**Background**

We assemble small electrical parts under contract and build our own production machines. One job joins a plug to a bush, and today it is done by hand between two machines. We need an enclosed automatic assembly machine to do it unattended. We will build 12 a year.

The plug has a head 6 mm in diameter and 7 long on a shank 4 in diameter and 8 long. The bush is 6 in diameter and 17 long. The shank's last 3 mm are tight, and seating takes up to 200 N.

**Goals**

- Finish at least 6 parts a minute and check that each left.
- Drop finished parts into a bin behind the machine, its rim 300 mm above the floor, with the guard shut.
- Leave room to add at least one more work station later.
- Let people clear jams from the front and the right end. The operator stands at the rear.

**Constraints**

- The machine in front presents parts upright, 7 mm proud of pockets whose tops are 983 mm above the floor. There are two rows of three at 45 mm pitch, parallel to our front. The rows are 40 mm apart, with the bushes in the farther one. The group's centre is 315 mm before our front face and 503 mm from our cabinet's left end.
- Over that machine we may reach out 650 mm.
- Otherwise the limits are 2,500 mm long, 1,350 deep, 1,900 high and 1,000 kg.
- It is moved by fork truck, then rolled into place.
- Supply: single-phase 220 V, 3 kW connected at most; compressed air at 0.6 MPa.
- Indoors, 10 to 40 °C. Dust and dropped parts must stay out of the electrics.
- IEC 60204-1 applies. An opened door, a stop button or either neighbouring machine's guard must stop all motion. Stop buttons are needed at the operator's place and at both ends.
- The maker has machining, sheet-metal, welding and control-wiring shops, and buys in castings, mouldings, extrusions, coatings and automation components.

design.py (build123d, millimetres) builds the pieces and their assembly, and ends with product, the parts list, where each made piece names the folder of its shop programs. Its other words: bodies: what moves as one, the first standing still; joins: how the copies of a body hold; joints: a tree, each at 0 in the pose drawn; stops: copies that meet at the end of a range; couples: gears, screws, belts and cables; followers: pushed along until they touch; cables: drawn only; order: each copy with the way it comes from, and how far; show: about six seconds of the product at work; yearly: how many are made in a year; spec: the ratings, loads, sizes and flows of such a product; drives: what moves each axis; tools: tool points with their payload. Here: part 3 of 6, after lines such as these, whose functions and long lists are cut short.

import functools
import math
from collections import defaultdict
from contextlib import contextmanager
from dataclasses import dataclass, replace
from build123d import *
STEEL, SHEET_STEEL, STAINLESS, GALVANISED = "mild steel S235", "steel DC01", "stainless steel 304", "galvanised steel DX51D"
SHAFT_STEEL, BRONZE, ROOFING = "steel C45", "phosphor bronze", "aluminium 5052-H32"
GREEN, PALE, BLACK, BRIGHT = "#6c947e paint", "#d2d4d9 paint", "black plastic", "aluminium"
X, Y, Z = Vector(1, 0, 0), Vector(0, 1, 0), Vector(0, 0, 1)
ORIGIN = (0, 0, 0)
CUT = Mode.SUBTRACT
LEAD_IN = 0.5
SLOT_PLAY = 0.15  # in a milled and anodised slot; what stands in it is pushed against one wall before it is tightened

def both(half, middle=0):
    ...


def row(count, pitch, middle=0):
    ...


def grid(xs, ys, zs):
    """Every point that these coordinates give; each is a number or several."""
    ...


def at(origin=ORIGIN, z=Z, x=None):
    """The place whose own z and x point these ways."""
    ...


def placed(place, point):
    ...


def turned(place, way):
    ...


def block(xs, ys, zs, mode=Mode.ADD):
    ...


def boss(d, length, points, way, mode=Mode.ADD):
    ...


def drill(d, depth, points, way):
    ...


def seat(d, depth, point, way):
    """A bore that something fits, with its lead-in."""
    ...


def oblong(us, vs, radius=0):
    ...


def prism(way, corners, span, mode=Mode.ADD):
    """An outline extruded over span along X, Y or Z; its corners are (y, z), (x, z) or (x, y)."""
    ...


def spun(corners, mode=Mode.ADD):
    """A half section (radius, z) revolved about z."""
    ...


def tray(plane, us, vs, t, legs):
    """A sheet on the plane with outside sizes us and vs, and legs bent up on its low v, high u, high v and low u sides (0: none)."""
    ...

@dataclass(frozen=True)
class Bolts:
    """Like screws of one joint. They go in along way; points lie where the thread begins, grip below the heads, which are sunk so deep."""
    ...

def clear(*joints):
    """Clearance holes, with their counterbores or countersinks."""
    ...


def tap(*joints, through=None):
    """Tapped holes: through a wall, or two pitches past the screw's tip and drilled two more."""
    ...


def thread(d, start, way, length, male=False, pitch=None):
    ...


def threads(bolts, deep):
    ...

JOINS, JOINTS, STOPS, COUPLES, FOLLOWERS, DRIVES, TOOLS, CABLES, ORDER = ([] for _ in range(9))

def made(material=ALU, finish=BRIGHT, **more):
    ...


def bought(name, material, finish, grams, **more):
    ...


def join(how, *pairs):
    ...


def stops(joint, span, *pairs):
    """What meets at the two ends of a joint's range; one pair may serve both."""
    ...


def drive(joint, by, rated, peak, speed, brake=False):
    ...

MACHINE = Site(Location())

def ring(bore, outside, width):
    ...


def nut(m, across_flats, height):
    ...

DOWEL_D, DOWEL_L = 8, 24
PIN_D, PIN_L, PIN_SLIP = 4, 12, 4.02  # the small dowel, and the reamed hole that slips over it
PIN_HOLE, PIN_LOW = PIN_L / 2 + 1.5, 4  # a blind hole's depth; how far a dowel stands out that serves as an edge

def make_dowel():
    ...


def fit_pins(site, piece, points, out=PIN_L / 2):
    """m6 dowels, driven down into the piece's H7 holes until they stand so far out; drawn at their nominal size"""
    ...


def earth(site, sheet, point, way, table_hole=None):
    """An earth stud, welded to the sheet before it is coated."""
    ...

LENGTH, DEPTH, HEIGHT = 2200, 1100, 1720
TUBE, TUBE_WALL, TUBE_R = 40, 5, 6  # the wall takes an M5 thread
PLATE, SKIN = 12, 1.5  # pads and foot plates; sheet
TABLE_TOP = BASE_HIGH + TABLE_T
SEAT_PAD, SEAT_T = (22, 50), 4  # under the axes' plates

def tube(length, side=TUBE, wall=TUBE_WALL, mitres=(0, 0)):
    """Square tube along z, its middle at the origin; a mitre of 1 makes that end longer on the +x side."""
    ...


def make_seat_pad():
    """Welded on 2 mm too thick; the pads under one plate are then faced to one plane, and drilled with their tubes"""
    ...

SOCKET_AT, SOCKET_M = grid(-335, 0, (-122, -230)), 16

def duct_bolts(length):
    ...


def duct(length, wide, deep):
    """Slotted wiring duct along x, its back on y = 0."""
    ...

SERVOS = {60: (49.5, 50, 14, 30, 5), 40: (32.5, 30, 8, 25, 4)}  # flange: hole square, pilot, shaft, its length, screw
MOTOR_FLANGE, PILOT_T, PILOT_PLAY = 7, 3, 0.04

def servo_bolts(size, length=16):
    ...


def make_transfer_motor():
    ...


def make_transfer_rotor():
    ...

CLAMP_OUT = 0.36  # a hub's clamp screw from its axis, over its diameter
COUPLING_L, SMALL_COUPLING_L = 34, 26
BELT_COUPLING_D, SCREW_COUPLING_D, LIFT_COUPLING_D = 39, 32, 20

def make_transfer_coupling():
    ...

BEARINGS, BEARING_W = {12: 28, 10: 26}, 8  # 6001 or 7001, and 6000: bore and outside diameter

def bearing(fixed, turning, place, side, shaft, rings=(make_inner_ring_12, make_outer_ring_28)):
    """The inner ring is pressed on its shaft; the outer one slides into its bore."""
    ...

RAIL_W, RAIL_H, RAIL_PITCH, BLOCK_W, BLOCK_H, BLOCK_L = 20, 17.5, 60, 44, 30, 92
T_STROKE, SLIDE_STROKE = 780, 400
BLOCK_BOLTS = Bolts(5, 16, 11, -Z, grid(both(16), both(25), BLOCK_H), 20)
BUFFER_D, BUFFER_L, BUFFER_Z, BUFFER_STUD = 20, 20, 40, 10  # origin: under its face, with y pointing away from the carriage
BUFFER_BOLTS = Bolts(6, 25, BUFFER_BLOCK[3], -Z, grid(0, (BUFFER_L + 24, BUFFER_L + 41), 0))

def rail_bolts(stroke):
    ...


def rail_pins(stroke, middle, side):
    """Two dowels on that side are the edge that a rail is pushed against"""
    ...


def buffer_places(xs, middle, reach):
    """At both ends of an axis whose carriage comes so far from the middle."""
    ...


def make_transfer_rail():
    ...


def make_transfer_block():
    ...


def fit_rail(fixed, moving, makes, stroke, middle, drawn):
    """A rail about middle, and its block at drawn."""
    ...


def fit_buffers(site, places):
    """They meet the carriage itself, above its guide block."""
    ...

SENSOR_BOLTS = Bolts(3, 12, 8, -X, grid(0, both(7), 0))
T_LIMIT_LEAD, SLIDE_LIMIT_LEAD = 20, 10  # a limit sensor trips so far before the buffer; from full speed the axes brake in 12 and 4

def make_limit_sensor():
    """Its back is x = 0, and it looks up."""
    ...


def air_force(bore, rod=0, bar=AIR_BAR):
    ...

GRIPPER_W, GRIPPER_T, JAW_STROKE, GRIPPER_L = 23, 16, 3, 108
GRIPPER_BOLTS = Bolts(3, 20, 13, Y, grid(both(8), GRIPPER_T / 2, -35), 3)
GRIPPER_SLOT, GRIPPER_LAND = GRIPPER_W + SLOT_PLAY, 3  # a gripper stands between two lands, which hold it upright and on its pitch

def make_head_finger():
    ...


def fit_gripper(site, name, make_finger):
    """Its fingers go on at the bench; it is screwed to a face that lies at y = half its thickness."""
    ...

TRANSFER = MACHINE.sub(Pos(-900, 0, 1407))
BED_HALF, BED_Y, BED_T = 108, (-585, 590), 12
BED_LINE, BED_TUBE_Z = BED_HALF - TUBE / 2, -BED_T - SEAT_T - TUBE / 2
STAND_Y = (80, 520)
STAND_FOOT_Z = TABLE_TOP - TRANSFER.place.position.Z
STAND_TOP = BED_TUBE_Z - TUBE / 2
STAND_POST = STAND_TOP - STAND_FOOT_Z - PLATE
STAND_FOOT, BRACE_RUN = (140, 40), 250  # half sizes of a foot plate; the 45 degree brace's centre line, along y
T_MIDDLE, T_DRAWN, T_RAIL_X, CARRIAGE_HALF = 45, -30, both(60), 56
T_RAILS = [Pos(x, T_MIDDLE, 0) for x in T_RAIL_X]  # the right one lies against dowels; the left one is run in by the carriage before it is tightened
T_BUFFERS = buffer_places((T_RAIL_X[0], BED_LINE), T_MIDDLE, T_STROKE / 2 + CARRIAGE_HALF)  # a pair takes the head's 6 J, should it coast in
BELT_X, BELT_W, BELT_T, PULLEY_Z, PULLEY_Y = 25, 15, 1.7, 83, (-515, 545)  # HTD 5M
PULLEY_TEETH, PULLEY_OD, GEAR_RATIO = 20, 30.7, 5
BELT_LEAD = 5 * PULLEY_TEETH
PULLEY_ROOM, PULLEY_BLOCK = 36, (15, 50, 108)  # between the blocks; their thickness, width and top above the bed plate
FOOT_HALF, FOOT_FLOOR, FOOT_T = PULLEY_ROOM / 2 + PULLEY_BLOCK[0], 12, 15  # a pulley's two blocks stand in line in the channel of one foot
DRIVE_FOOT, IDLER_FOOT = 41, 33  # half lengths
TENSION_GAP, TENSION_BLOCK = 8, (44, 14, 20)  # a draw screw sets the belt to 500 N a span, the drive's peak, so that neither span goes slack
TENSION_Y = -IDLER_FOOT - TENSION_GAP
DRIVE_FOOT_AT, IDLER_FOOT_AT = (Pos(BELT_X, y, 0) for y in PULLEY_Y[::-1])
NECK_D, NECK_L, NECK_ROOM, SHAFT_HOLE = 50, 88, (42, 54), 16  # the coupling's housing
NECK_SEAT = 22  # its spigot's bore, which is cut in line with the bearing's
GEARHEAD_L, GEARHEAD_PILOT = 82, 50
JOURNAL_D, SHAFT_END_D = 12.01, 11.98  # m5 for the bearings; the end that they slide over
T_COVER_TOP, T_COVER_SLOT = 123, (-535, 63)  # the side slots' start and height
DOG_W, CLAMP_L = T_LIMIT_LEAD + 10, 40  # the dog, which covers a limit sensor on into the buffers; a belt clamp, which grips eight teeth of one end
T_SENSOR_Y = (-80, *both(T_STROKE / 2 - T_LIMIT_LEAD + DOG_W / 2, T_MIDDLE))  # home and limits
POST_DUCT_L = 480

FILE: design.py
BED_BOLTS = Bolts(5, 16, 6.5 + SEAT_T, -Z, grid(both(BED_LINE), row(5, 255, -35), -BED_T - SEAT_T), BED_T - 6.5)
STAND_BOLTS = Bolts(10, 25, PLATE, -Z, grid(both(STAND_FOOT[0] - 14), both(STAND_FOOT[1] - 14), 0))
STAND_DOWEL = Vector(45, 0, 0)
PULLEY_BLOCK_BOLTS = Bolts(6, 16, 5.5, Z, grid(PULLEY_BLOCK[0] / 2, both(16), FOOT_FLOOR - PULLEY_Z), FOOT_FLOOR - 5.5)
WASHER_T = 3
# The next five have their origin under a pulley, on the bed plate.
DRIVE_FOOT_BOLTS = Bolts(6, 25, FOOT_T, -Z, grid(both(25), both(DRIVE_FOOT - 8), 0))
IDLER_FOOT_BOLTS = Bolts(6, 25, BED_T + WASHER_T, Z, grid(both(10), both(14), 0))
DRAW_SCREW = Bolts(6, 35, TENSION_GAP + TENSION_BLOCK[1], Y, [Vector(0, -IDLER_FOOT, FOOT_FLOOR / 2)])
TENSION_BOLTS = Bolts(6, 30, TENSION_BLOCK[2], -Z, grid(both(14), TENSION_Y - TENSION_BLOCK[1] / 2, 0))
FOOT_PINS = grid(both(FOOT_HALF + PIN_D / 2 + 0.05), both(22), 0)  # they keep a foot square
NECK_BOLTS = Bolts(4, 25, PULLEY_BLOCK[0], X, grid(PULLEY_BLOCK[0], both(14), both(14)))
GEARHEAD_BOLTS = Bolts(5, 20, 12, Z, grid(both(24.75), both(24.75), 0))
T_COVER_BOLTS = [Bolts(4, 8, SKIN, Y * -s, grid(both(75), y - s * SKIN, -BED_T / 2), head="Button") for y, s in zip(BED_Y, (-1, 1))]
T_SENSORS = [Pos(BED_HALF - 2, y, -BED_T / 2) for y in T_SENSOR_Y]
DUCT_POST = Pos(BED_LINE, STAND_Y[1], STAND_TOP - STAND_POST / 2)
POST_DUCT = at((TUBE / 2, 0, 0), -Y, Z)  # on its post
BUNDLE_D, SLEEVE_D, BUNDLE_OUT = 18, 12, 19  # a wrapped bundle or a conduit, a thinner one, and their stand-off in a clamp
BUNDLE_CLAMP_BOLTS = Bolts(4, 8, 3, -X, [Vector(0, 18, 0)])
STAND_CLAMP = at((-BED_HALF, STAND_Y[0] + 5, BED_TUBE_Z), x=-X)


def bed_side(s):
    return at((s * BED_LINE, sum(BED_Y) / 2, BED_TUBE_Z), Y, X * s)


def pulley_blocks(y):
    """The places of a pulley's two blocks: their inner faces, on the shaft's line."""
    return [at((BELT_X + s * PULLEY_ROOM / 2, y, PULLEY_Z), x=X * s) for s in (-1, 1)]


@made(STEEL, GREEN)
def make_stand_foot():
    with BuildPart() as part:
        prism(Z, oblong(both(STAND_FOOT[0]), both(STAND_FOOT[1]), 5), (0, PLATE))
        clear(STAND_BOLTS)
        drill(DOWEL_D, PLATE, [STAND_DOWEL], Z)
    return part.part


@made(STEEL, GREEN)
def make_stand_post():
    with BuildPart() as part:
        tube(STAND_POST)
    return part.part


@made(STEEL, GREEN)
def make_stand_duct_post():
    with BuildPart() as part:
        tube(STAND_POST)
        tap(duct_bolts(POST_DUCT_L).moved(POST_DUCT), TEST_BEAM_BOLTS.moved(TEST.place).seen_from(TRANSFER.place * DUCT_POST), through=TUBE_WALL)
    return part.part


@made(STEEL, GREEN)
def make_stand_brace():
    with BuildPart() as part:
        tube(BRACE_RUN * math.sqrt(2), mitres=(1, 1))
    return part.part


@made(STEEL, GREEN)
def make_bed_side_tube():
    with BuildPart() as part:
        tube(BED_Y[1] - BED_Y[0] - TUBE, mitres=(1, 1))
        for s in (-1, 1):  # drilled both sides, so that left and right are one piece
            drill(BED_BOLTS.m, TUBE_WALL, [(0, s * TUBE / 2, p.Y - sum(BED_Y) / 2) for p in BED_BOLTS.points if p.X > 0], Y * -s)
        tap(BUNDLE_CLAMP_BOLTS.moved(STAND_CLAMP).seen_from(bed_side(-1)), through=TUBE_WALL)
    return part.part


@made(STEEL, GREEN)
def make_bed_end_tube():
    with BuildPart() as part:
        tube(2 * BED_LINE, mitres=(1, 1))
    return part.part


@made(STEEL, GREEN)
def make_bed_cross_tube():
    with BuildPart() as part:
        tube(2 * BED_LINE - TUBE)
    return part.part


@bought("slotted wiring duct 30 x 25, 480 long", "PVC", "#9a9da1 plastic", 140)
def make_post_duct():
    return duct(POST_DUCT_L, 30, 25)


def bed_pins():
    return rail_pins(T_STROKE, T_RAILS[1], -1) + [placed(foot, p) for foot in (DRIVE_FOOT_AT, IDLER_FOOT_AT) for p in FOOT_PINS]


@made()
def make_bed_plate():
    with BuildPart() as part:
        block(both(BED_HALF - 2), (BED_Y[0] + SKIN, BED_Y[1] - SKIN), (-BED_T, 0))
        clear(BED_BOLTS)
        with BuildSketch():  # the idler slides to tension the belt
            with Locations(*[(p.X, p.Y) for p in IDLER_FOOT_BOLTS.moved(IDLER_FOOT_AT).points]):
                SlotOverall(18, 8.5, rotation=90)
        extrude(amount=-BED_T, mode=CUT)
        drill(PIN_D, BED_T, bed_pins(), -Z)
        tap(rail_bolts(T_STROKE).moved(*T_RAILS), BUFFER_BOLTS.moved(*T_BUFFERS),
            DRIVE_FOOT_BOLTS.moved(DRIVE_FOOT_AT), TENSION_BOLTS.moved(IDLER_FOOT_AT), through=BED_T)
        tap(*T_COVER_BOLTS, SENSOR_BOLTS.moved(*T_SENSORS))
    return part.part


@made(STAINLESS, "stainless steel")
def make_transfer_cover():
    start, high = T_COVER_SLOT
    neck = both(NECK_D / 2 + 2, PULLEY_Y[1])
    with BuildPart() as part:
        tray(Plane((0, 0, T_COVER_TOP), -X, -Z), both(BED_HALF), BED_Y, SKIN, [T_COVER_TOP + BED_T, T_COVER_TOP - 4] * 2)
        prism(X, [(start, 0), (start, high, 15), (neck[0] - 25, high, 15), (neck[0] - 25, 0)], both(BED_HALF), CUT)
        prism(X, [(neck[0] - 45, 0), (neck[0] - 45, high), (neck[0], high), (neck[0], PULLEY_Z + NECK_D / 2 + 2, 15), (BED_Y[1] - 2 * SKIN, PULLEY_Z + NECK_D / 2 + 2),
                  (BED_Y[1] - 2 * SKIN, 0)], (BED_HALF - 2 * SKIN, BED_HALF), CUT)
        clear(*T_COVER_BOLTS)
    return part.part


@made(STAINLESS, "stainless steel")
def make_belt_guard():
    """A channel under the cover's top. It stands between the side slots and the belt, and is open below for the carriage."""
    top, half = T_COVER_TOP - SKIN, PULLEY_ROOM / 2 + PULLEY_BLOCK[0] + 3.5
    with BuildPart() as part:
        tray(Plane((0, 0, top), X, -Z), both(half, BELT_X), (32 - PULLEY_Y[1], 45 - PULLEY_Y[0]), SKIN, [0, top - CARRIAGE_TOP - 3] * 2)
    return part.part


def cable_clamp(d):
    """Its foot is x = 0, and the bundle runs along z."""
    with BuildPart() as part:
        block((0, BUNDLE_CLAMP_BOLTS.grip), (-6, 24), both(6))
        block((0, BUNDLE_OUT), both(5), both(6))
        boss(d + 5, 12, [(BUNDLE_OUT, 0, -6)], Z)
        drill(d, 12, [(BUNDLE_OUT, 0, -6)], Z)
        clear(BUNDLE_CLAMP_BOLTS)
    return part.part


@bought("cable clamp 18 on a foot", "PA6", BLACK, 8)
def make_bundle_clamp():
    return cable_clamp(BUNDLE_D)


@bought("cable clamp 12 on a foot", "PA6", BLACK, 6)
def make_sleeve_clamp():
    return cable_clamp(SLEEVE_D)


@made()
def make_pulley_block():
    thick, wide, high = PULLEY_BLOCK
    with BuildPart() as part:
        block((0, thick), both(wide / 2), (FOOT_FLOOR - PULLEY_Z, high - PULLEY_Z))
        seat(NECK_SEAT, thick, X * thick, -X)
        seat(BEARINGS[12], BEARING_W, ORIGIN, X)
        clear(NECK_BOLTS)
        tap(PULLEY_BLOCK_BOLTS)
    return part.part

def pulley_foot(half_length):
    block(both(FOOT_HALF), both(half_length), (0, FOOT_T))
    block(both(FOOT_HALF), both((PULLEY_BLOCK[1] + SLOT_PLAY) / 2), (FOOT_FLOOR, FOOT_T), CUT)
    clear(PULLEY_BLOCK_BOLTS.moved(*pulley_blocks(0)).seen_from(Pos(BELT_X, 0, 0)))


@made()
def make_drive_foot():
    with BuildPart() as part:
        pulley_foot(DRIVE_FOOT)
        clear(DRIVE_FOOT_BOLTS)
    return part.part


@made()
def make_idler_foot():
    with BuildPart() as part:
        pulley_foot(IDLER_FOOT)
        tap(IDLER_FOOT_BOLTS, through=FOOT_FLOOR)
        tap(replace(DRAW_SCREW, grip=DRAW_SCREW.grip - 5))  # deep enough for the slots' take-up
    return part.part


@made()
def make_tension_block():
    wide, thick, high = TENSION_BLOCK
    with BuildPart() as part:
        block(both(wide / 2), (TENSION_Y - thick, TENSION_Y), (0, high))
        clear(DRAW_SCREW, TENSION_BOLTS)
    return part.part


@bought("heavy washer DIN 7349, 6.4 x 17 x 3", "stainless steel", "stainless steel", 4.6)
def make_slot_washer():
    return ring(6.4, 17, WASHER_T)


JOURNAL = (PULLEY_ROOM / 2, PULLEY_ROOM / 2 + BEARING_W + 2)


def pulley_shaft(reach):
    """Its middle is z = 0; the driven end reaches so far."""
    (shoulder, end), r = JOURNAL, JOURNAL_D / 2
    tail = [(r, end), (SHAFT_END_D / 2, end + 1), (SHAFT_END_D / 2, reach - LEAD_IN)] if reach > end else [(r, reach - LEAD_IN)]
    with BuildPart() as part:
        spun([(0, -end), (6 - LEAD_IN, -end), (r, LEAD_IN - end), (r, -shoulder), (7, -shoulder), (7, shoulder), (r, shoulder), *tail, (6 - LEAD_IN, reach), (0, reach)])
    return part.part


GEARHEAD_Z = PULLEY_ROOM / 2 + PULLEY_BLOCK[0] + NECK_L  # its face, along the drive shaft
COUPLING_Z = GEARHEAD_Z - 32 - COUPLING_L / 2


@made(SHAFT_STEEL, "steel")
def make_drive_shaft():
    return pulley_shaft(COUPLING_Z + COUPLING_L / 2 - 1)


@made(SHAFT_STEEL, "steel")
def make_idler_shaft():
    return pulley_shaft(JOURNAL[1])


@bought("toothed pulley HTD 5M, 20 teeth, for a 15 mm belt, bore 14, with keyless clamp hub for 25 N m", "aluminium", BRIGHT, 45)
def make_belt_pulley():
    r = PULLEY_OD / 2
    with BuildPart() as part:
        spun([(7, -10), (18, -10), (18, -8.5), (r, -8.5), (r, 8.5), (18, 8.5), (18, 10), (13, 10), (13, 17), (7, 17)])
        with Locations((0, 0, 0)), PolarLocations(r - 0.6, PULLEY_TEETH):
            Cylinder(1.55, 17, mode=CUT)
        block((0, 13), both(0.5), (10.5, 17), CUT)
        boss(3, 14, [(10, -7, 14)], Y)  # clamp screw
    return part.part


@bought("open timing belt HTD 5M, 15 wide, steel cords, cut to 2220", "rubber", "black rubber", 140)
def make_belt():  # its ends meet between the two clamps; drawn closed and without teeth
    with BuildPart() as part:
        with BuildSketch(Plane.YZ):
            SlotCenterToCenter(PULLEY_Y[1] - PULLEY_Y[0], PULLEY_OD + 2 * BELT_T)
            SlotCenterToCenter(PULLEY_Y[1] - PULLEY_Y[0], PULLEY_OD, mode=CUT)
        extrude(amount=BELT_W / 2, both=True)
    return part.part


@made()
def make_coupling_housing():
    """Its flange is z = 0, toward the gearhead; the spigot at its other end centres it in the pulley block."""
    spigot, end = (NECK_SEAT - PILOT_PLAY) / 2, -NECK_L - PILOT_T
    with BuildPart() as part:
        prism(Z, oblong(both(30), both(30), 3), (-GEARHEAD_BOLTS.grip, 0))
        spun([(0, 0), (0, end), (spigot - LEAD_IN, end), (spigot, end + LEAD_IN), (spigot, -NECK_L), (NECK_D / 2, -NECK_L), (NECK_D / 2, 0)])
        drill(*NECK_ROOM, [ORIGIN], -Z)
        seat(GEARHEAD_PILOT, PILOT_T + 1, ORIGIN, -Z)
        drill(SHAFT_HOLE, -end, [ORIGIN], -Z)
        drill(7, 20, grid(round(CLAMP_OUT * BELT_COUPLING_D), -NECK_D / 2, both(9.5, -32)), Y)  # for the key of the clamp screws
        clear(GEARHEAD_BOLTS)
        tap(replace(NECK_BOLTS, way=Z, points=grid(both(14), both(14), -NECK_L)))
    return part.part


GEARHEAD = "planetary gearbox 60, ratio 5, 25 N m, backlash 5 arcmin, clamp hub for a 14 mm shaft"
T_MOTOR = at((0, 0, GEARHEAD_L), -Z, X)  # on the gearhead


@bought(GEARHEAD, "aluminium", BRIGHT, 640, threads=threads(GEARHEAD_BOLTS, 10) + threads(servo_bolts(60).moved(T_MOTOR), 12))
def make_gearhead():
    """Its output face is z = 0, and the motor lies above."""
    with BuildPart() as part:
        for zs in ((0, 26), (GEARHEAD_L - 22, GEARHEAD_L)):
            prism(Z, oblong(both(30), both(30), 3), zs)
        boss(57, GEARHEAD_L, [ORIGIN], Z)
        boss(GEARHEAD_PILOT - PILOT_PLAY, PILOT_T, [ORIGIN], -Z)
        drill(14.1, 20, [(0, 0, -PILOT_T)], Z)
        drill(44, GEARHEAD_L - 14, [(0, 0, 14)], Z)
        drill(SERVOS[60][1] + PILOT_PLAY, PILOT_T + 1, [(0, 0, GEARHEAD_L)], -Z)
        tap(GEARHEAD_BOLTS, through=10)
        tap(servo_bolts(60).moved(T_MOTOR), through=12)
    return part.part


@bought(GEARHEAD, "steel C45", "steel", 330)
def make_gearhead_output():
    with BuildPart() as part:
        spun([(0, -31), (7, -31), (7, 14.1), (21.9, 14.1), (21.9, 44), (0, 44)])  # shaft and planet carrier
    return part.part


@bought(GEARHEAD, "steel C45", "steel", 90)
def make_gearhead_input():
    with BuildPart() as part:
        spun([(0, 44.1), (14, 44.1), (14, GEARHEAD_L - 8), (7, GEARHEAD_L - 8), (7, GEARHEAD_L - 31), (0, GEARHEAD_L - 31)])  # sun gear's clamp hub
        block((0, 14), both(0.5), (GEARHEAD_L - 22, GEARHEAD_L - 8), CUT)
        boss(4, 15, [(10.5, -7.5, GEARHEAD_L - 14)], Y)
    return part.part


# ---------------------------------------------------------------- head (the transfer's frame, moved along with the carriage)

CARRIAGE_X, CARRIAGE_T = (-85, 188), 15
CARRIAGE_TOP = BLOCK_H + CARRIAGE_T
LIFT_X, LIFT_Z = (188, 200), (-42, 106)  # the lift plate
CHEEK_T = 10
BELT_UNDER = PULLEY_Z - PULLEY_OD / 2 - BELT_T
LIFT_STROKE, LIFT_T, LIFT_BODY, LIFT_FOOT = 75, 48, (-27, 103), (-41, -29)
LIFT_AXIS = LIFT_X[1] + LIFT_T / 2
SWIVEL_X, SWIVEL_ARM = 303, (-107, -81)
SWIVEL_H, TURNTABLE_T, HUB_D, HUB_H = 35, 8, 50, 28
HUB_TOP = SWIVEL_ARM[0] - SWIVEL_H - TURNTABLE_T
RACK_T, RACK_H, RACK_HALF, GRIPPER_PITCH, GRIPPER_DROP = 24, 110, 61, 45, 61  # the gripper plate, below the hub

T_BLOCK_BOLTS = replace(BLOCK_BOLTS, length=14, grip=9, sunk=CARRIAGE_T - 9).moved(*[Pos(x, 0, 0) for x in T_RAIL_X])
CLAMP_BOLTS = Bolts(5, 40, BELT_UNDER + BELT_T + 6 - CARRIAGE_TOP, -Z, grid(both(12.5, BELT_X), both(10), CARRIAGE_TOP))
CLAMPS = [Pos(0, y, 0) for y in both(CLAMP_L / 2 + 0.5)]
DOG_BOLTS = Bolts(3, 25, 20, Z, grid((BED_HALF + 12, BED_HALF + 20), 0, BLOCK_H))
HEAD_CLAMP = at((166, -CARRIAGE_HALF - CHEEK_T, 78), (Z - X).normalized(), -Y)
LIFT_PLATE_BOLTS = Bolts(5, 16, 6, -X, grid(LIFT_X[0], both(20), CARRIAGE_TOP - CARRIAGE_T / 2), 6)
CHEEK_BOLTS = [Bolts(5, 20, CHEEK_T, Y * -s, [Vector(x, s * CARRIAGE_HALF, z) for x, z in ((114, 37.5), (160, 37.5), (194, -24), (194, 90))]) for s in (-1, 1)]
LIFT_BOLTS = Bolts(8, 25, 12, X, grid(LIFT_X[1], both(22), (0, 72)))
ARM_BOLTS = Bolts(6, 50, 40, Z, grid(both(12, LIFT_AXIS), both(18), LIFT_FOOT[0]), 26)
SWIVEL_BOLTS = Bolts(5, 30, 20, -Z, grid(both(30, SWIVEL_X), both(20), SWIVEL_ARM[0]), 6)
HUB_BOLTS = Bolts(5, 25, 19, Z, grid(0, both(18), 0), HUB_H - 19)  # this and the next three from the hub's top
RACK_BOLTS = Bolts(5, 30, 20, -Z, grid(both(16), 0, -HUB_H), HUB_H - 20)
HUB_PIN, RACK_PINS = Vector(13, 13, 0), [Vector(8 * s, 7 * s, -HUB_H) for s in (-1, 1)]  # they clock the hub and the plate
HEAD_GRIPPERS = [at((x * s, -s * (RACK_T + GRIPPER_T) / 2, -HUB_H - GRIPPER_DROP), x=X * s) for s in (1, -1) for x in row(3, GRIPPER_PITCH)]


@made()
def make_transfer_carriage():
    with BuildPart() as part:
        block(CARRIAGE_X, both(CARRIAGE_HALF), (BLOCK_H, CARRIAGE_TOP))
        clear(T_BLOCK_BOLTS)
        tap(CLAMP_BOLTS.moved(*CLAMPS), through=CARRIAGE_T)
        tap(LIFT_PLATE_BOLTS, DOG_BOLTS, *[bolts.where(lambda p: p.X < LIFT_X[0]) for bolts in CHEEK_BOLTS])
    return part.part


@made()
def make_belt_riser():
    with BuildPart() as part:
        block(both(19, BELT_X), both(CLAMP_L), (CARRIAGE_TOP, BELT_UNDER + BELT_T))
        block(both(BELT_W / 2 + 0.5, BELT_X), both(CLAMP_L), (BELT_UNDER, BELT_UNDER + BELT_T), CUT)
        clear(CLAMP_BOLTS.moved(*CLAMPS))
    return part.part


@made()
def make_sensor_dog():
    with BuildPart() as part:
        block((BED_HALF - 2, BED_HALF + 25), both(DOG_W / 2), (BLOCK_H - DOG_BOLTS.grip, BLOCK_H))
        clear(DOG_BOLTS)
    return part.part


@bought("belt clamp plate, toothed HTD 5M, for a 15 mm belt", "aluminium", BRIGHT, 20)
def make_belt_clamp():
    with BuildPart() as part:
        block(both(19, BELT_X), both(CLAMP_L / 2), (BELT_UNDER + BELT_T, BELT_UNDER + BELT_T + 6))
        clear(CLAMP_BOLTS)
    return part.part


@made()
def make_lift_plate():
    with BuildPart() as part:
        block(LIFT_X, both(CARRIAGE_HALF), LIFT_Z)
        clear(LIFT_PLATE_BOLTS, LIFT_BOLTS)
        tap(*[bolts.where(lambda p: p.X > LIFT_X[0]) for bolts in CHEEK_BOLTS])
    return part.part


@made()
def make_head_cheek():
    with BuildPart() as part:
        prism(Y, [(104, 19), (154, 19, 6), (154, LIFT_Z[0]), (LIFT_X[1], LIFT_Z[0]), (LIFT_X[1], LIFT_Z[1]), (148, LIFT_Z[1]), (148, 48, 6), (104, 48)],
              (-CARRIAGE_HALF - CHEEK_T, -CARRIAGE_HALF))
        clear(CHEEK_BOLTS[0])
        tap(BUNDLE_CLAMP_BOLTS.moved(HEAD_CLAMP), through=CHEEK_T)
    return part.part


LIFT = "guided air cylinder, bore 32, stroke 75, ball bushings, pilot check valve, two 24 V magnetic switches"
GUIDE_RODS, LIFT_PORTS = grid(LIFT_AXIS, both(42), LIFT_FOOT[1]), grid(LIFT_AXIS, both(20), LIFT_BODY[1] + 14)


@bought(LIFT, "aluminium", BRIGHT, 1500, threads=threads(LIFT_BOLTS, 15))
def make_lift_cylinder():
    with BuildPart() as part:
        prism(Z, oblong(both(LIFT_T / 2, LIFT_AXIS), both(CARRIAGE_HALF), 3), LIFT_BODY)
        for x in both(12, LIFT_AXIS):  # T-slots
            for y in both(CARRIAGE_HALF):
                block(both(2.5, x), both(4, y), LIFT_BODY, CUT)
        drill(16.1, LIFT_BODY[1] - LIFT_FOOT[1], GUIDE_RODS, Z)
        drill(14.1, 40, [(LIFT_AXIS, 0, LIFT_BODY[0])], Z)
        drill(32, LIFT_STROKE + 12, [(LIFT_AXIS, 0, LIFT_BODY[1] - 10)], -Z)
        boss(11, 14, LIFT_PORTS, -Z)  # push-in flow controls
        tap(LIFT_BOLTS, through=15)
    return part.part


@bought(LIFT, "steel C45", "steel", 950, threads=threads(ARM_BOLTS, 12))
def make_lift_rods():
    with BuildPart() as part:
        prism(Z, oblong(both(LIFT_T / 2 - 2, LIFT_AXIS), both(CARRIAGE_HALF - 1), 3), LIFT_FOOT)
        boss(16, LIFT_BODY[1] - LIFT_FOOT[1] - 2, GUIDE_RODS, Z)
        boss(14, LIFT_BODY[1] - LIFT_FOOT[1] - 10, [(LIFT_AXIS, 0, LIFT_FOOT[1])], Z)
        boss(31.9, 12, [(LIFT_AXIS, 0, LIFT_BODY[1] - 10)], -Z)
        tap(ARM_BOLTS, through=12)
    return part.part


@made()
def make_swivel_arm():
    low, high = SWIVEL_ARM
    with BuildPart() as part:
        prism(Y, [(LIFT_X[1] + 2, LIFT_FOOT[0]), (LIFT_X[1] + LIFT_T, LIFT_FOOT[0]), (LIFT_X[1] + LIFT_T, high, 18), (SWIVEL_X + 62, high), (SWIVEL_X + 62, low), (LIFT_X[1] + 2, low)], both(30))
        clear(ARM_BOLTS, SWIVEL_BOLTS)
    return part.part


SWIVEL = "rack-and-pinion air rotary actuator with table, size 20, three positions over 180 degrees, 1.8 N m, shock absorbers, 24 V switches"


@bought(SWIVEL, "aluminium", "#8d8a8b paint", 760, threads=threads(SWIVEL_BOLTS, 12))
def make_swivel_body():
    top = SWIVEL_ARM[0]
    with BuildPart() as part:
        block(both(55, SWIVEL_X), both(32), (top - SWIVEL_H, top))
        for y in both(32):  # switch grooves
            for z in (top - 11, top - 23):
                block(both(55, SWIVEL_X), both(2.5, y), both(1.5, z), CUT)
        boss(12, 14, grid(SWIVEL_X + 55, both(18), top - 18), X)  # shock absorbers
        drill(20.1, 22, [(SWIVEL_X, 0, top - SWIVEL_H)], Z)
        drill(28.1, 14.1, [(SWIVEL_X, 0, top - SWIVEL_H + 8)], Z)
        tap(SWIVEL_BOLTS, through=12)
    return part.part


@bought(SWIVEL, "steel C45", "steel", 190, threads=threads(HUB_BOLTS, TURNTABLE_T - 1))
def make_turntable():
    with BuildPart() as part:
        top = TURNTABLE_T
        spun([(0, 4), (8, 4), (8, 0), (HUB_D / 2 - 1, 0), (HUB_D / 2 - 1, top - 0.5), (10, top - 0.5), (10, top + 8.05), (14, top + 8.05), (14, top + 22.05), (0, top + 22.05)])  # with its pinion
        tap(HUB_BOLTS, through=TURNTABLE_T - 1)
        drill(PIN_SLIP, TURNTABLE_T - 1, [HUB_PIN], Z)
    return part.part


@made()
def make_swivel_hub():
    with BuildPart() as part:
        pilot = 8 - PILOT_PLAY / 2
        spun([(0, -HUB_H), (HUB_D / 2, -HUB_H), (HUB_D / 2, 0), (pilot, 0), (pilot, PILOT_T - LEAD_IN), (pilot - LEAD_IN, PILOT_T), (0, PILOT_T)])
        clear(HUB_BOLTS, RACK_BOLTS)
        drill(PIN_D, PIN_HOLE, [HUB_PIN], -Z)
        drill(PIN_SLIP, PIN_HOLE, RACK_PINS, Z)
    return part.part


@made()
def make_gripper_plate():
    half = [(HUB_D / 2 - 1, -HUB_H), (RACK_HALF, -HUB_H - 40), (RACK_HALF, -HUB_H - RACK_H)]
    with BuildPart() as part:
        prism(Y, half + [(-x, z) for x, z in half[::-1]], both(RACK_T / 2 + GRIPPER_LAND))
        for place in HEAD_GRIPPERS:
            block(both(GRIPPER_SLOT / 2, place.position.X), both(GRIPPER_T / 2, place.position.Y), (-HUB_H - RACK_H, -HUB_H), CUT)
        drill(PIN_D, PIN_HOLE, RACK_PINS, -Z)
        tap(RACK_BOLTS, GRIPPER_BOLTS.moved(*HEAD_GRIPPERS[:3]), GRIPPER_BOLTS.moved(*HEAD_GRIPPERS[3:]))
    return part.part


T_SPAN = both(T_STROKE / 2, T_MIDDLE - T_DRAWN)
HEAD = TRANSFER.joint("transfer", "slide", (0, T_DRAWN, BLOCK_H), Y, T_SPAN, Pos(0, T_DRAWN, 0))
HEAD_LIFT = HEAD.joint("head lift", "slide", (LIFT_AXIS, 0, LIFT_FOOT[1]), -Z, (0, LIFT_STROKE))
HEAD_SWIVEL = HEAD_LIFT.joint("swivel", "hinge", (SWIVEL_X, 0, HUB_TOP), Z, (-90, 90), Pos(SWIVEL_X, 0, HUB_TOP))
STAND_FEET = [Pos(0, y, STAND_FOOT_Z) for y in STAND_Y]


def fit_dowels(site, points):
    """Once a welded frame is aligned and screwed down, foot and table are reamed H7 together and an m6 dowel is driven through both;
    drawn at its nominal size"""
    for p in points:
        outward = Y * math.copysign(1, p.Y - DEPTH / 3)
        join("press", (site.path([site.copy(make_dowel, Pos(p - Z * DOWEL_L / 2))], Z * 40, outward * 600)[0], "Table plate-1"))


def fit_stand():
    site, top = TRANSFER, STAND_TOP
    with site.group("stand", Z):
        feet = site.put_all(make_stand_foot, Z, STAND_FEET)
        posts = {(s, y): site.put(make_stand_duct_post if (s, y) == (1, STAND_Y[1]) else make_stand_post, Z, Pos(s * BED_LINE, y, top - STAND_POST / 2))
                 for s in (-1, 1) for y in STAND_Y}
        sides = {s: site.put(make_bed_side_tube, Z, bed_side(s)) for s in (-1, 1)}
        ends = [site.put(make_bed_end_tube, Y * s, at((0, y - s * TUBE / 2, BED_TUBE_Z), X, Y * s)) for y, s in zip(BED_Y, (-1, 1))]
        ends += site.put_all(make_bed_cross_tube, Z, [at((0, y, BED_TUBE_Z), X) for y in STAND_Y])
        for s in (-1, 1):
            middle = (s * BED_LINE, STAND_Y[0] - TUBE / 2 - BRACE_RUN / 2, top - BRACE_RUN / 2)
            brace = site.put(make_stand_brace, X * s, at(middle, (Z - Y).normalized(), (-Y - Z).normalized()))
            join("weld", (brace, sides[s]), (brace, posts[s, STAND_Y[0]]), *[(end, sides[s]) for end in ends])
            join("weld", *[(posts[s, y], other) for y, foot in zip(STAND_Y, feet) for other in (foot, sides[s])])
            join("weld", *[(site.put(make_seat_pad, Z, Pos(p)), sides[s]) for p in BED_BOLTS.points if p.X * s > 0])
        earth(site, feet[0], (0, STAND_Y[0] + 20, STAND_FOOT_Z + PLATE), Z, "head")
    site.screw(STAND_BOLTS.moved(*STAND_FEET))
    fit_dowels(site, [placed(foot, STAND_DOWEL) for foot in STAND_FEET])
    site.bolt(make_bundle_clamp, BUNDLE_CLAMP_BOLTS, place=STAND_CLAMP)
    site.bolt(make_post_duct, duct_bolts(POST_DUCT_L), place=DUCT_POST * POST_DUCT)


def fit_pulley(name, y, make_shaft):
    """A pulley on its shaft between two bearings, and the left block; gives the sites of its line and its body, its shaft and its pulley."""
    line = TRANSFER.sub(at((BELT_X, y, PULLEY_Z), X, Y))
    body = line.joint(name, "hinge", ORIGIN, Z)
    shaft = body.put(make_shaft, Z)
    pulley = body.put(make_belt_pulley, Z, travel=130)
    join("clamp", (pulley, shaft))
    for s in (-1, 1):
        bearing(line, body, at(Z * s * PULLEY_ROOM / 2, Z * s), Z * s, shaft)
    TRANSFER.put(make_pulley_block, -X, pulley_blocks(y)[0])
    return line, body, shaft, pulley


def fit_transfer():
    site = TRANSFER
    with site.group("transfer axis", Z):
        fit_pins(site, site.put(make_bed_plate, Z), bed_pins(), PIN_LOW)
        for x, place in zip(T_RAIL_X, T_RAILS):
            fit_rail(site, HEAD, (make_transfer_rail, make_transfer_block), T_STROKE, place, Pos(x, 0, 0))
        buffers = fit_buffers(site, T_BUFFERS)
        for place in T_SENSORS:
            site.bolt(make_limit_sensor, SENSOR_BOLTS, place=place)
        with site.group("idler", Z):
            *_, idler = fit_pulley("idler pulley", PULLEY_Y[0], make_idler_shaft)
            site.put(make_pulley_block, X, pulley_blocks(PULLEY_Y[0])[1])
            site.put(make_idler_foot, -Z, IDLER_FOOT_AT)
            site.screw(PULLEY_BLOCK_BOLTS.moved(*pulley_blocks(PULLEY_Y[0])))
        with site.group("belt drive", Z):
            line, body, shaft, pulley = fit_pulley("drive pulley", PULLEY_Y[1], make_drive_shaft)
            gear, output = (each.sub(Pos(0, 0, GEARHEAD_Z)) for each in (line, body))
            fast = gear.joint("transfer rotor", "hinge", ORIGIN, Z)
            with line.group("geared motor", Z, 120):
                _, carrier, sun = gear.step([gear.copy(make_gearhead), output.copy(make_gearhead_output), fast.copy(make_gearhead_input)], Z)
                motor = gear.step([gear.copy(make_transfer_motor, T_MOTOR), fast.copy(make_transfer_rotor, T_MOTOR)], Z)
                gear.screw(servo_bolts(60).moved(T_MOTOR))
                hub = body.put(make_transfer_coupling, -Z, Pos(0, 0, COUPLING_Z))
                gear.bolt(make_coupling_housing, GEARHEAD_BOLTS)
                site.bolt(make_pulley_block, NECK_BOLTS, place=pulley_blocks(PULLEY_Y[1])[1])
            join("clamp", (sun, motor[1]), (hub, carrier), (hub, shaft))
            site.put(make_drive_foot, -Z, DRIVE_FOOT_AT)
            site.screw(PULLEY_BLOCK_BOLTS.moved(*pulley_blocks(PULLEY_Y[1])))
        site.screw(DRIVE_FOOT_BOLTS.moved(DRIVE_FOOT_AT))
        site.put_all(make_slot_washer, -Z, [Pos(p) for p in IDLER_FOOT_BOLTS.moved(IDLER_FOOT_AT).seats])
        site.screw(IDLER_FOOT_BOLTS.moved(IDLER_FOOT_AT))  # snug only, until the belt is tensioned
        site.bolt(make_tension_block, TENSION_BOLTS, place=IDLER_FOOT_AT)
        site.screw(DRAW_SCREW.moved(IDLER_FOOT_AT))
    site.screw(BED_BOLTS)

    with site.group("head", Z):
        carriage = HEAD.put(make_transfer_carriage, Z)
        HEAD.bolt(make_sensor_dog, DOG_BOLTS)
        HEAD.bolt(make_lift_plate, LIFT_PLATE_BOLTS)
        for bolts, y in zip(CHEEK_BOLTS, (0, 2 * CARRIAGE_HALF + CHEEK_T)):
            HEAD.put(make_head_cheek, -bolts.way, Pos(0, y, 0))
            HEAD.screw(bolts)
        HEAD.bolt(make_bundle_clamp, BUNDLE_CLAMP_BOLTS, place=HEAD_CLAMP)
        lift = HEAD.step([HEAD.copy(make_lift_cylinder), HEAD_LIFT.copy(make_lift_rods)], X)
        HEAD.screw(LIFT_BOLTS)
        with site.group("swivel arm", -Z):
            HEAD_LIFT.put(make_swivel_arm, Z)
            swivel = site.step([HEAD_LIFT.copy(make_swivel_body), HEAD_SWIVEL.copy(make_turntable)], -Z)
            HEAD_LIFT.screw(SWIVEL_BOLTS)
        HEAD_LIFT.screw(ARM_BOLTS)
        with site.group("gripper plate", -Z):
            fit_pins(HEAD_SWIVEL, HEAD_SWIVEL.put(make_gripper_plate, Z), RACK_PINS)
            fit_pins(HEAD_SWIVEL, HEAD_SWIVEL.bolt(make_swivel_hub, RACK_BOLTS), [HUB_PIN])
        HEAD_SWIVEL.screw(HUB_BOLTS)
        for k, place in enumerate(HEAD_GRIPPERS, 1):
            fit_gripper(HEAD_SWIVEL.sub(place), f"gripper {k}", make_head_finger)
    HEAD.screw(T_BLOCK_BOLTS)
    HEAD.put(make_belt_riser, Z)
    belt = site.copy(make_belt, Pos(BELT_X, sum(PULLEY_Y) / 2, PULLEY_Z))
    ORDER.append({"put": [belt], "in_place": "threaded"})
    clamp, _ = HEAD.put_all(make_belt_clamp, X, CLAMPS, 45)
    HEAD.screw(CLAMP_BOLTS.moved(*CLAMPS))
    with site.group("transfer cover", Z, 150):
        join("weld", (site.put(make_transfer_cover, Z), site.put(make_belt_guard, -Z, travel=150)))  # spot welds
    site.screw(*T_COVER_BOLTS)

    COUPLES.extend([  # the carriage is clamped to the belt, so the first ratio is degrees a mm
        {"follows": "drive pulley", "drive": "transfer", "ratio": 360 / BELT_LEAD, "between": [pulley, clamp], "belt": belt},
        {"follows": "idler pulley", "drive": "drive pulley", "between": [idler, pulley], "belt": belt},
        {"follows": "transfer rotor", "drive": "drive pulley", "ratio": GEAR_RATIO, "between": [sun, carrier], "unit": True}])
    drive("transfer", motor, 370, 500, 1000)  # 1.27 N m x 5 x 0.93 on a 15.9 mm pitch radius; the drive limits the peak to what the belt's teeth bear
    stops("transfer", T_SPAN, *[(carriage, each) for each in buffers[1::2]])
    stops("head lift", (0, LIFT_STROKE), lift)
    drive("head lift", lift, air_force(32, 14), air_force(32), 300, brake=True)  # a pilot check valve holds it, not a brake
    drive("swivel", swivel, 1.8, 1.8, 300)


# ================================================================ portal and stations (origin: the portal's middle at the shelves' top, level with the cabinet's front)

PORTAL = MACHINE.sub(Pos(28, 0, 1243))
PORTAL_X, PORTAL_Y, PORTAL_TOP = 338, (120, 820), 417  # the posts' centre lines; the beams' top
PORTAL_FOOT_Z = TABLE_TOP - PORTAL.place.position.Z
PORTAL_POST = PORTAL_TOP - TUBE / 2 - PORTAL_FOOT_Z - PLATE
PORTAL_FOOT = (75, 40)  # half sizes
GUSSET_T, TOP_GUSSET, FOOT_GUSSET = 6, (72, 72), (45, 100)
SHELF_X, SHELF_T = (225, PORTAL_X - TUBE / 2), 15  # from the portal's middle
SHELF_TUBE_X, SHELF_TUBE_Z, CAP_T = SHELF_X[0] + 3 + TUBE / 2, -SHELF_T - SEAT_T - TUBE / 2, 3
OUTRIGGER, OUTRIGGER_WALL, OUTRIGGER_L, OUTRIGGER_Z = 30, 4, {-1: 158, 1: 82}, -18
BOX_W, BOX_Y, BOX_Z = {-1: 160, 1: 121}, (112, 330), (-3, 108)  # the covered boxes outside the posts
BOX_WINDOW = {-1: ((50, 118), (14, 78)), 1: ((10, 82), (14, 82))}  # from the post
TERMINAL_Y, BUZZER_AT, SOUND_HOLE = 220, Vector(450, 138, BOX_Z[1]), Vector(397, BOX_Y[0], 95)
SLIDE_RAIL_X, SLIDE_MIDDLE, SLIDE_DRAWN = 241, 450, {-1: 300, 1: 520}
SADDLE_HALF = 40
CONDUIT_Y = SADDLE_HALF + BUNDLE_OUT  # a carriage's conduit, from its middle
SCREW_OFFSET, SCREW_Z, SCREW_Y, SCREW_LEAD = 45, 31, (128, 720), 10  # ball screw 16 x 10: outside the rail; its two shoulders
HOUSING_L, SUPPORT = 84, (56, 20, 52)
SLIDE_SENSOR_Y = both((SLIDE_STROKE + BLOCK_L) / 2 - SLIDE_LIMIT_LEAD, SLIDE_MIDDLE)  # they see the guide block's ends
CAMERA_AT = Vector(-SHELF_X[1], PORTAL_Y[0], 258)

PORTAL_BOLTS = Bolts(8, 25, PLATE, -Z, grid(both(PORTAL_FOOT[0] - 13), both(PORTAL_FOOT[1] - 13), 0))
PORTAL_DOWEL = Vector(-50, 0, 0)
CAMERA_BOLTS = Bolts(5, 14, 8, -X, grid(0, 0, both(28)), 60)
# The following have their origin on the ball screw's line, at a shoulder.
SUPPORT_PINS, HOUSING_PINS = grid(both(11), -SUPPORT[1] / 2, -SCREW_Z), grid(0, (12, 70), -SCREW_Z)  # they set the screw parallel to the rail
SUPPORT_BOLTS = Bolts(5, 50, 40, -Z, grid(both(21), -SUPPORT[1] / 2, -SCREW_Z), SUPPORT[2] - 40)
HOUSING_BOLTS = Bolts(5, 60, 50, -Z, grid(both(23.5), (25, 55), -SCREW_Z), 2 * SCREW_Z - 1 - 50)
CAP_GAP = 0.2  # so that the cap bears on the outer rings, not on the housing
BEARING_CAP_BOLTS = Bolts(4, 14, 6 + CAP_GAP, Y, grid(both(16), CAP_GAP, both(16)))
SLIDE_MOTOR = at((0, HOUSING_L, 0), -Y, X)


def shelf_bolts(s):
    points = grid(s * SHELF_TUBE_X, (240, 420, 600, 770), -SHELF_T - SEAT_T) + grid(s * (SLIDE_RAIL_X + SCREW_OFFSET), PORTAL_Y, -SHELF_T - SEAT_T)
    return Bolts(5, 18, 8 + SEAT_T, -Z, points, SHELF_T - 8)


def box_xs(s):
    return (s * (PORTAL_X + TUBE / 2 + 1), s * (PORTAL_X + TUBE / 2 + 1 + BOX_W[s]))[::s]


def box_bolts(s):
    """Floor to outrigger, cover to floor, and terminal box to floor."""
    middle, start = sum(box_xs(s)) / 2, s * (PORTAL_X + TUBE / 2)
    return (Bolts(4, 16, PLATE, -Z, grid((start + s * 20, start + s * (OUTRIGGER_L[s] - 20)), PORTAL_Y[0] + 5, BOX_Z[0])),
            Bolts(4, 8, SKIN, Y, grid(both(BOX_W[s] / 2 - 28, middle), BOX_Y[0], BOX_Z[0] + PLATE / 2), head="Button"),
            TERMINAL_BOLTS.moved(Pos(middle, TERMINAL_Y, BOX_Z[0] + PLATE)))


TERMINAL_BOLTS = Bolts(4, 12, 4, -Z, grid(0, both(62), 0))


def screw_ends(s):
    return [Pos(s * (SLIDE_RAIL_X + SCREW_OFFSET), y, SCREW_Z) for y in SCREW_Y]


def slide_rail(s):
    return Pos(s * SLIDE_RAIL_X, SLIDE_MIDDLE, 0)


def slide_buffers(s):
    return buffer_places([s * SLIDE_RAIL_X], SLIDE_MIDDLE, SLIDE_STROKE / 2 + SADDLE_HALF)


def screw_pins(s):
    return [placed(end, p) for end, pins in zip(screw_ends(s), (SUPPORT_PINS, HOUSING_PINS)) for p in pins]


def shelf_pins(s):
    return rail_pins(SLIDE_STROKE, slide_rail(s), s) + screw_pins(s)


def shelf_clamp(s):
    """On the outer edge, in the middle of the conduit's travel."""
    return at((s * (SHELF_X[1] - 0.5), SLIDE_MIDDLE - s * CONDUIT_Y, -SHELF_T / 2), x=X * s)


def slide_sensors(s):
    return [at((s * SHELF_X[0], y, -SHELF_T / 2), x=X * -s) for y in SLIDE_SENSOR_Y]


@made(STEEL, GREEN)
def make_portal_foot():
    with BuildPart() as part:
        prism(Z, oblong(both(PORTAL_FOOT[0]), both(PORTAL_FOOT[1]), 5), (0, PLATE))
        clear(PORTAL_BOLTS)
        drill(DOWEL_D, PLATE, [PORTAL_DOWEL], Z)
    return part.part


@made(STEEL, GREEN)
def make_portal_post():
    with BuildPart() as part:
        tube(PORTAL_POST, mitres=(0, 1))
    return part.part


@made(STEEL, GREEN)
def make_portal_camera_post():
    with BuildPart() as part:
        tube(PORTAL_POST, mitres=(0, 1))
        middle = PORTAL_TOP - TUBE / 2 - PORTAL_POST / 2
        drill(CAMERA_BOLTS.m, TUBE_WALL, [(-TUBE / 2, 0, CAMERA_AT.Z + p.Z - middle) for p in CAMERA_BOLTS.points], X)
    return part.part


@made(STEEL, GREEN)
def make_portal_beam():
    with BuildPart() as part:
        tube(2 * PORTAL_X, mitres=(1, 1))
    return part.part


@made(STEEL, GREEN)
def make_portal_tie():
    with BuildPart() as part:
        tube(PORTAL_Y[1] - PORTAL_Y[0] - TUBE / 2, mitres=(0, 1))
    return part.part


@made(STEEL, GREEN)
def make_shelf_stub():
    with BuildPart() as part:
        tube(SHELF_X[1] - SHELF_X[0] - CAP_T)
        drill(5, TUBE_WALL, [(0, TUBE / 2, SLIDE_RAIL_X + SCREW_OFFSET - (sum(SHELF_X) + CAP_T) / 2)], -Y)
    return part.part


@made(STEEL, GREEN)
def make_shelf_tube():
    with BuildPart() as part:
        tube(PORTAL_Y[1] - PORTAL_Y[0] - TUBE)
        drill(5, TUBE_WALL, [(0, TUBE / 2, p.Y - sum(PORTAL_Y) / 2) for p in shelf_bolts(1).points if p.Y not in PORTAL_Y], -Y)
    return part.part


@made(STEEL, GREEN)
def make_tube_cap():
    with BuildPart() as part:
        prism(Z, oblong(both(TUBE / 2 - 1), both(TUBE / 2 - 1), TUBE_R), (0, CAP_T))
    return part.part


def outrigger(s):
    with BuildPart() as part:
        tube(OUTRIGGER_L[s], OUTRIGGER, OUTRIGGER_WALL)
        drill(4, OUTRIGGER_WALL, grid(0, OUTRIGGER / 2, both(OUTRIGGER_L[s] / 2 - 20)), -Y)
    return part.part


@made(STEEL, GREEN)
def make_left_outrigger():
    return outrigger(-1)


@made(STEEL, GREEN)
def make_right_outrigger():
    return outrigger(1)


def gusset(along, up):
    with BuildPart() as part:
        prism(Y, [(0, 6), (6, 0), (along, 0), (along, 4), (4, up), (0, up)], both(GUSSET_T / 2))
    return part.part


@made(STEEL, GREEN)
def make_top_gusset():
    return gusset(*TOP_GUSSET)


@made(STEEL, GREEN)
def make_foot_gusset():
    return gusset(*FOOT_GUSSET)

def shelf(s):
    front, rear = screw_ends(s)
    with BuildPart() as part:
        block([s * (x - 0.5 * k) for k, x in enumerate(SHELF_X)], (PORTAL_Y[0] - TUBE / 2, PORTAL_Y[1] + TUBE / 2), (-SHELF_T, 0))
        clear(shelf_bolts(s))
        drill(PIN_D, SHELF_T, shelf_pins(s), -Z)
        tap(rail_bolts(SLIDE_STROKE).moved(slide_rail(s)), BUFFER_BOLTS.moved(*slide_buffers(s)), SUPPORT_BOLTS.moved(front), HOUSING_BOLTS.moved(rear), through=SHELF_T)
        tap(SENSOR_BOLTS.moved(*slide_sensors(s)), BUNDLE_CLAMP_BOLTS.moved(shelf_clamp(s)))
    return part.part


@made()
def make_left_shelf():
    return shelf(-1)


@made()
def make_right_shelf():
    return shelf(1)


def box_floor(s):
    down, front, terminal = box_bolts(s)
    with BuildPart() as part:
        block((box_xs(s)[0] + 2, box_xs(s)[1] - 2), BOX_Y, (BOX_Z[0], BOX_Z[0] + PLATE))
        clear(down)
        tap(front)
        tap(terminal, through=PLATE)
    return part.part


def box_cover(s):
    xs, zs = BOX_WINDOW[s]
    high = BOX_Z[1] - BOX_Z[0]
    with BuildPart() as part:
        tray(Plane((0, 0, BOX_Z[1]), X, -Z), box_xs(s), (-BOX_Y[1], SKIN - BOX_Y[0]), SKIN, [0, high, high, high])
        prism(Y, oblong([s * (PORTAL_X + TUBE / 2 + x) for x in xs], zs, 8), (BOX_Y[0] - SKIN, BOX_Y[0]), CUT)
        clear(box_bolts(s)[1])
        if s > 0:
            drill(SOCKET_M + 0.5, SKIN, [BUZZER_AT], -Z)
            drill(7, SKIN, [SOUND_HOLE], -Y)
    return part.part


@made()
def make_left_box_floor():
    return box_floor(-1)


@made()
def make_right_box_floor():
    return box_floor(1)


@made(SHEET_STEEL, "#d9cfc7 paint")
def make_left_box_cover():
    return box_cover(-1)


@made(SHEET_STEEL, "#d9cfc7 paint")
def make_right_box_cover():
    return box_cover(1)


@bought("sensor terminal box, 8 ways, 24 V 4 A", "PA6", BLACK, 320)
def make_terminal_box():
    with BuildPart() as part:
        prism(Y, oblong(both(52), (0, 80), 4), both(52))
        block(both(12), both(70), (0, 4))
        boss(12, 8, grid(row(4, 24), 52, (28, 58)), Y)
        clear(TERMINAL_BOLTS)
    return part.part


@bought("buzzer for a 16 mm hole, 24 V 20 mA", "PA6", BLACK, 25, threads=[thread(SOCKET_M, ORIGIN, -Z, 12, True, 1)])
def make_buzzer():
    with BuildPart() as part:
        spun([(0, -12), (SOCKET_M / 2, -12), (SOCKET_M / 2, 0), (14, 0), (11, 42, 5), (0, 42)])
    return part.part


@bought("vision sensor with ring light and swivel lens, 24 V 6 W", "aluminium", "black paint", 450)
def make_camera():
    """Its back is x = 0. It looks past the shelf at the nest, while station A is at the track."""
    with BuildPart() as part:
        prism(Y, oblong((0, 68), both(42), 8), (-16, 50))
        block((6, 62), (-16, -14), both(14), CUT)
        boss(34, 22, [(34, 20, -30)], Vector(3, 5, -8).normalized())
        clear(CAMERA_BOLTS)
    return part.part


# ---------------------------------------------------------------- slide (a ball screw's z points to the front, from its shoulder at the motor)

BALL_SCREW = "rolled ball screw 16, lead 10, C7, with preloaded flanged nut, 592 between shoulders"
THREAD_L, JOURNAL_L, DRIVE_END_L = SCREW_Y[1] - SCREW_Y[0], 36, 15
NUT_D, NUT_L, NUT_FLANGE = 28, 47, 10
SPACER_L, LOCK_NUT_L = 6, 8
LOCK_NUT_Y = 2 * BEARING_W + SPACER_L  # its face, behind the shoulder
NUT_BOLTS = Bolts(5, 20, NUT_FLANGE, Z, grid(both(13.4), both(13.4), 0))  # DIN 69051 flange, circle 38


@bought(BALL_SCREW, "bearing steel", "bright steel", 910, threads=[thread(12, (0, 0, -22), -Z, 14, True, 1)])
def make_ball_screw():
    with BuildPart() as part:
        spun([(0, -JOURNAL_L - DRIVE_END_L), (5, -JOURNAL_L - DRIVE_END_L), (5, -JOURNAL_L), (6, -JOURNAL_L), (6, 0), (8, 0),
              (8, THREAD_L - 1), (7, THREAD_L), (5, THREAD_L), (5, THREAD_L + 11), (0, THREAD_L + 11)])
    return part.part


@bought(BALL_SCREW, "bearing steel", "grey steel", 240)
def make_ball_nut():
    with BuildPart() as part:
        boss(48, NUT_FLANGE, [ORIGIN], -Z)
        block(both(20), both(24), (-NUT_FLANGE, 0), Mode.INTERSECT)
        boss(NUT_D - 0.04, NUT_L, [ORIGIN], Z)
        drill(16.4, NUT_L + NUT_FLANGE, [(0, 0, -NUT_FLANGE)], Z)
        clear(NUT_BOLTS)
    return part.part


@bought("bearing spacer 12 x 17 x 6", "steel C45", "steel", 5)
def make_bearing_spacer():
    return ring(12.05, 17, SPACER_L)


@bought("bearing lock nut M12 x 1 with set screw", "steel C45", "blackened steel", 10, threads=[thread(12, ORIGIN, Z, LOCK_NUT_L, pitch=1)])
def make_bearing_nut():
    return nut(12, 19, LOCK_NUT_L)


@made()
def make_screw_support():
    wide, thick, high = SUPPORT
    with BuildPart() as part:
        block(both(wide / 2), (-thick, 0), (-SCREW_Z, high - SCREW_Z))
        seat(BEARINGS[10], 14, ORIGIN, -Y)  # the floating bearing is free to slide
        drill(PIN_SLIP, PIN_HOLE, SUPPORT_PINS, Z)
        clear(SUPPORT_BOLTS)
    return part.part


@made()
def make_motor_housing():
    with BuildPart() as part:
        block(both(30), (CAP_GAP, HOUSING_L), (-SCREW_Z, SCREW_Z - 1))
        drill(22, HOUSING_L, [ORIGIN], Y)
        seat(BEARINGS[12], 2 * BEARING_W - CAP_GAP, Y * CAP_GAP, Y)
        drill(35, HOUSING_L - 2 * BEARING_W - 3, [(0, HOUSING_L, 0)], -Y)
        seat(SERVOS[60][1] + PILOT_PLAY, PILOT_T + 1, (0, HOUSING_L, 0), -Y)
        drill(7, 24, grid(round(CLAMP_OUT * SCREW_COUPLING_D, 1), both(9.5, HOUSING_L - 30.5), SCREW_Z - 1), -Z)  # for the key of the clamp screws
        drill(7, 24, [(0, LOCK_NUT_Y + LOCK_NUT_L / 2, SCREW_Z - 1)], -Z)  # for the key of the lock nut's set screw
        drill(PIN_SLIP, PIN_HOLE, HOUSING_PINS, Z)
        clear(HOUSING_BOLTS)
        tap(BEARING_CAP_BOLTS, servo_bolts(60).moved(SLIDE_MOTOR))
    return part.part


@made()
def make_bearing_cap():
    with BuildPart() as part:
        prism(Y, oblong(both(22), both(22), 4), (CAP_GAP - BEARING_CAP_BOLTS.grip, 0))
        drill(22, BEARING_CAP_BOLTS.grip, [ORIGIN], -Y)
        clear(BEARING_CAP_BOLTS)
    return part.part


# ---------------------------------------------------------------- carriage (origin: under its block's middle; x points to the portal's middle)

SADDLE_X, SADDLE_TOP = (-68, 27), 57
MAST_X, MAST_Z = (27, 39), (32, 295)
MODULE = Pos(MAST_X[1], 0, -118)
MODULE_SIZE, MODULE_AXIS, MODULE_STROKE, SLIDER_L = (46, 54, 297), 26, 150, 70
MODULE_ROOM = (14, 14 + MODULE_STROKE + SLIDER_L)
LIFT_DRAWN = {-1: 34, 1: 0}  # below the top
ARM_X, SHIM_T, TOOL_AT = (54, 66), 1, Pos(97, 0, -99)  # from the slider's middle, on the module's back
LIFT_MOTOR = at((MODULE_AXIS, 0, MODULE_SIZE[2]), -Z, -X)
LIFT_COUPLING_Z = MODULE_SIZE[2] - 26
CONDUIT_RISE, LEAD_BEND = 70, 24  # the conduit leaves the mast so steeply; the radius on which the leads turn up into it
MAST_CLAMP = at((sum(MAST_X) / 2, SADDLE_HALF, 97), turned(Rot(0, CONDUIT_RISE, 0), -X), Y) * Pos(-BUNDLE_CLAMP_BOLTS.points[0])  # for the conduit
SLEEVE_CLAMP = at((sum(MAST_X) / 2, SADDLE_HALF, 235), -X, Y)  # for the gripper's sleeve

SADDLE_NUT = at((-SCREW_OFFSET, SADDLE_HALF, SCREW_Z), -Y, X)
SADDLE_BOLTS = replace(BLOCK_BOLTS, length=25, grip=20, sunk=SADDLE_TOP - BLOCK_H - 20)
MAST_BOLTS = Bolts(5, 16, 6, -X, grid(MAST_X[0], both(10), 44), 6)
RIB_BOLTS = Bolts(5, 20, CHEEK_T, Y, [Vector(x, -SADDLE_HALF, z) for x, z in ((-24, 50), (33, 60), (33, 130), (33, 195))])
MODULE_BOLTS = Bolts(5, 20, 12, X, grid(0, both(22), (195, 250)))
TOP_BOLTS = Bolts(5, 16, 5, -Z, grid(33, both(14), MAST_Z[1]), 5)
HUB_BOX_BOLTS = Bolts(4, 12, 5, -Z, grid(70, both(21), MAST_Z[1] + 10))
SLIDER_BOLTS = Bolts(4, 14, 7, -X, grid(ARM_X[0], both(15.5), both(25)), 5)
HOLDER_BOLTS = Bolts(5, 16, 6 + SHIM_T, X, grid(ARM_X[1] + SHIM_T, 15, (-142, -108)), 6)


@made()
def make_saddle():
    with BuildPart() as part:
        block(SADDLE_X, both(SADDLE_HALF), (4, SADDLE_TOP))
        block((-BLOCK_W / 2 - 1, SADDLE_X[1]), both(SADDLE_HALF), (4, BLOCK_H), CUT)
        seat(NUT_D, 2 * SADDLE_HALF, SADDLE_NUT.position, -Y)
        clear(SADDLE_BOLTS)
        tap(NUT_BOLTS.moved(SADDLE_NUT), MAST_BOLTS, RIB_BOLTS.where(lambda p: p.X < MAST_X[0]))
    return part.part


@made()
def make_mast_plate():
    with BuildPart() as part:
        block(MAST_X, both(SADDLE_HALF), MAST_Z)
        clear(MAST_BOLTS, MODULE_BOLTS.moved(MODULE))
        tap(RIB_BOLTS.where(lambda p: p.X > MAST_X[0]), TOP_BOLTS, BUNDLE_CLAMP_BOLTS.moved(MAST_CLAMP, SLEEVE_CLAMP))
    return part.part


@made()
def make_mast_rib():
    span = (-SADDLE_HALF - CHEEK_T, -SADDLE_HALF)
    with BuildPart() as part:
        prism(Y, [(-45, 44), (MAST_X[1], 44), (MAST_X[1], 215), (8, 225), (-45, 125)], span)
        prism(Y, [(-24, 66, 6), (20, 66, 6), (20, 205, 6), (-24, 120, 6)], span, CUT)
        prism(Y, oblong(both(BUFFER_D / 2 + 4), both(BUFFER_D / 2 + 4, BUFFER_Z), 6), span, CUT)  # passes over a buffer
        clear(RIB_BOLTS)
    return part.part


@made()
def make_mast_top():
    with BuildPart() as part:
        block((MAST_X[0], 92), both(28), (MAST_Z[1], MAST_Z[1] + 10))
        clear(TOP_BOLTS)
        tap(HUB_BOX_BOLTS, through=10)
    return part.part


@bought("sensor distributor, 4 ways M8, 24 V 2 A", "PBT-GF30", "#cfc6c2 plastic", 90)
def make_sensor_distributor():
    z = MAST_Z[1] + 10
    with BuildPart() as part:
        block((48, 92), both(15), (z, z + 34))
        block((54, 86), both(13), (z + 34, z + 48))
        block((62, 78), both(27), (z, z + 5))
        for s in (-1, 1):
            drill(7, 4, grid(both(12, 70), s * 15, z + 24), Y * -s)
        clear(HUB_BOX_BOLTS)
    return part.part


LIFT_MODULE = "ball screw linear module 54 wide, screw 12, lead 10, stroke 150, two 24 V limit sensors"
LIFT_MOTOR_BOLTS = servo_bolts(40, 14).moved(LIFT_MOTOR)
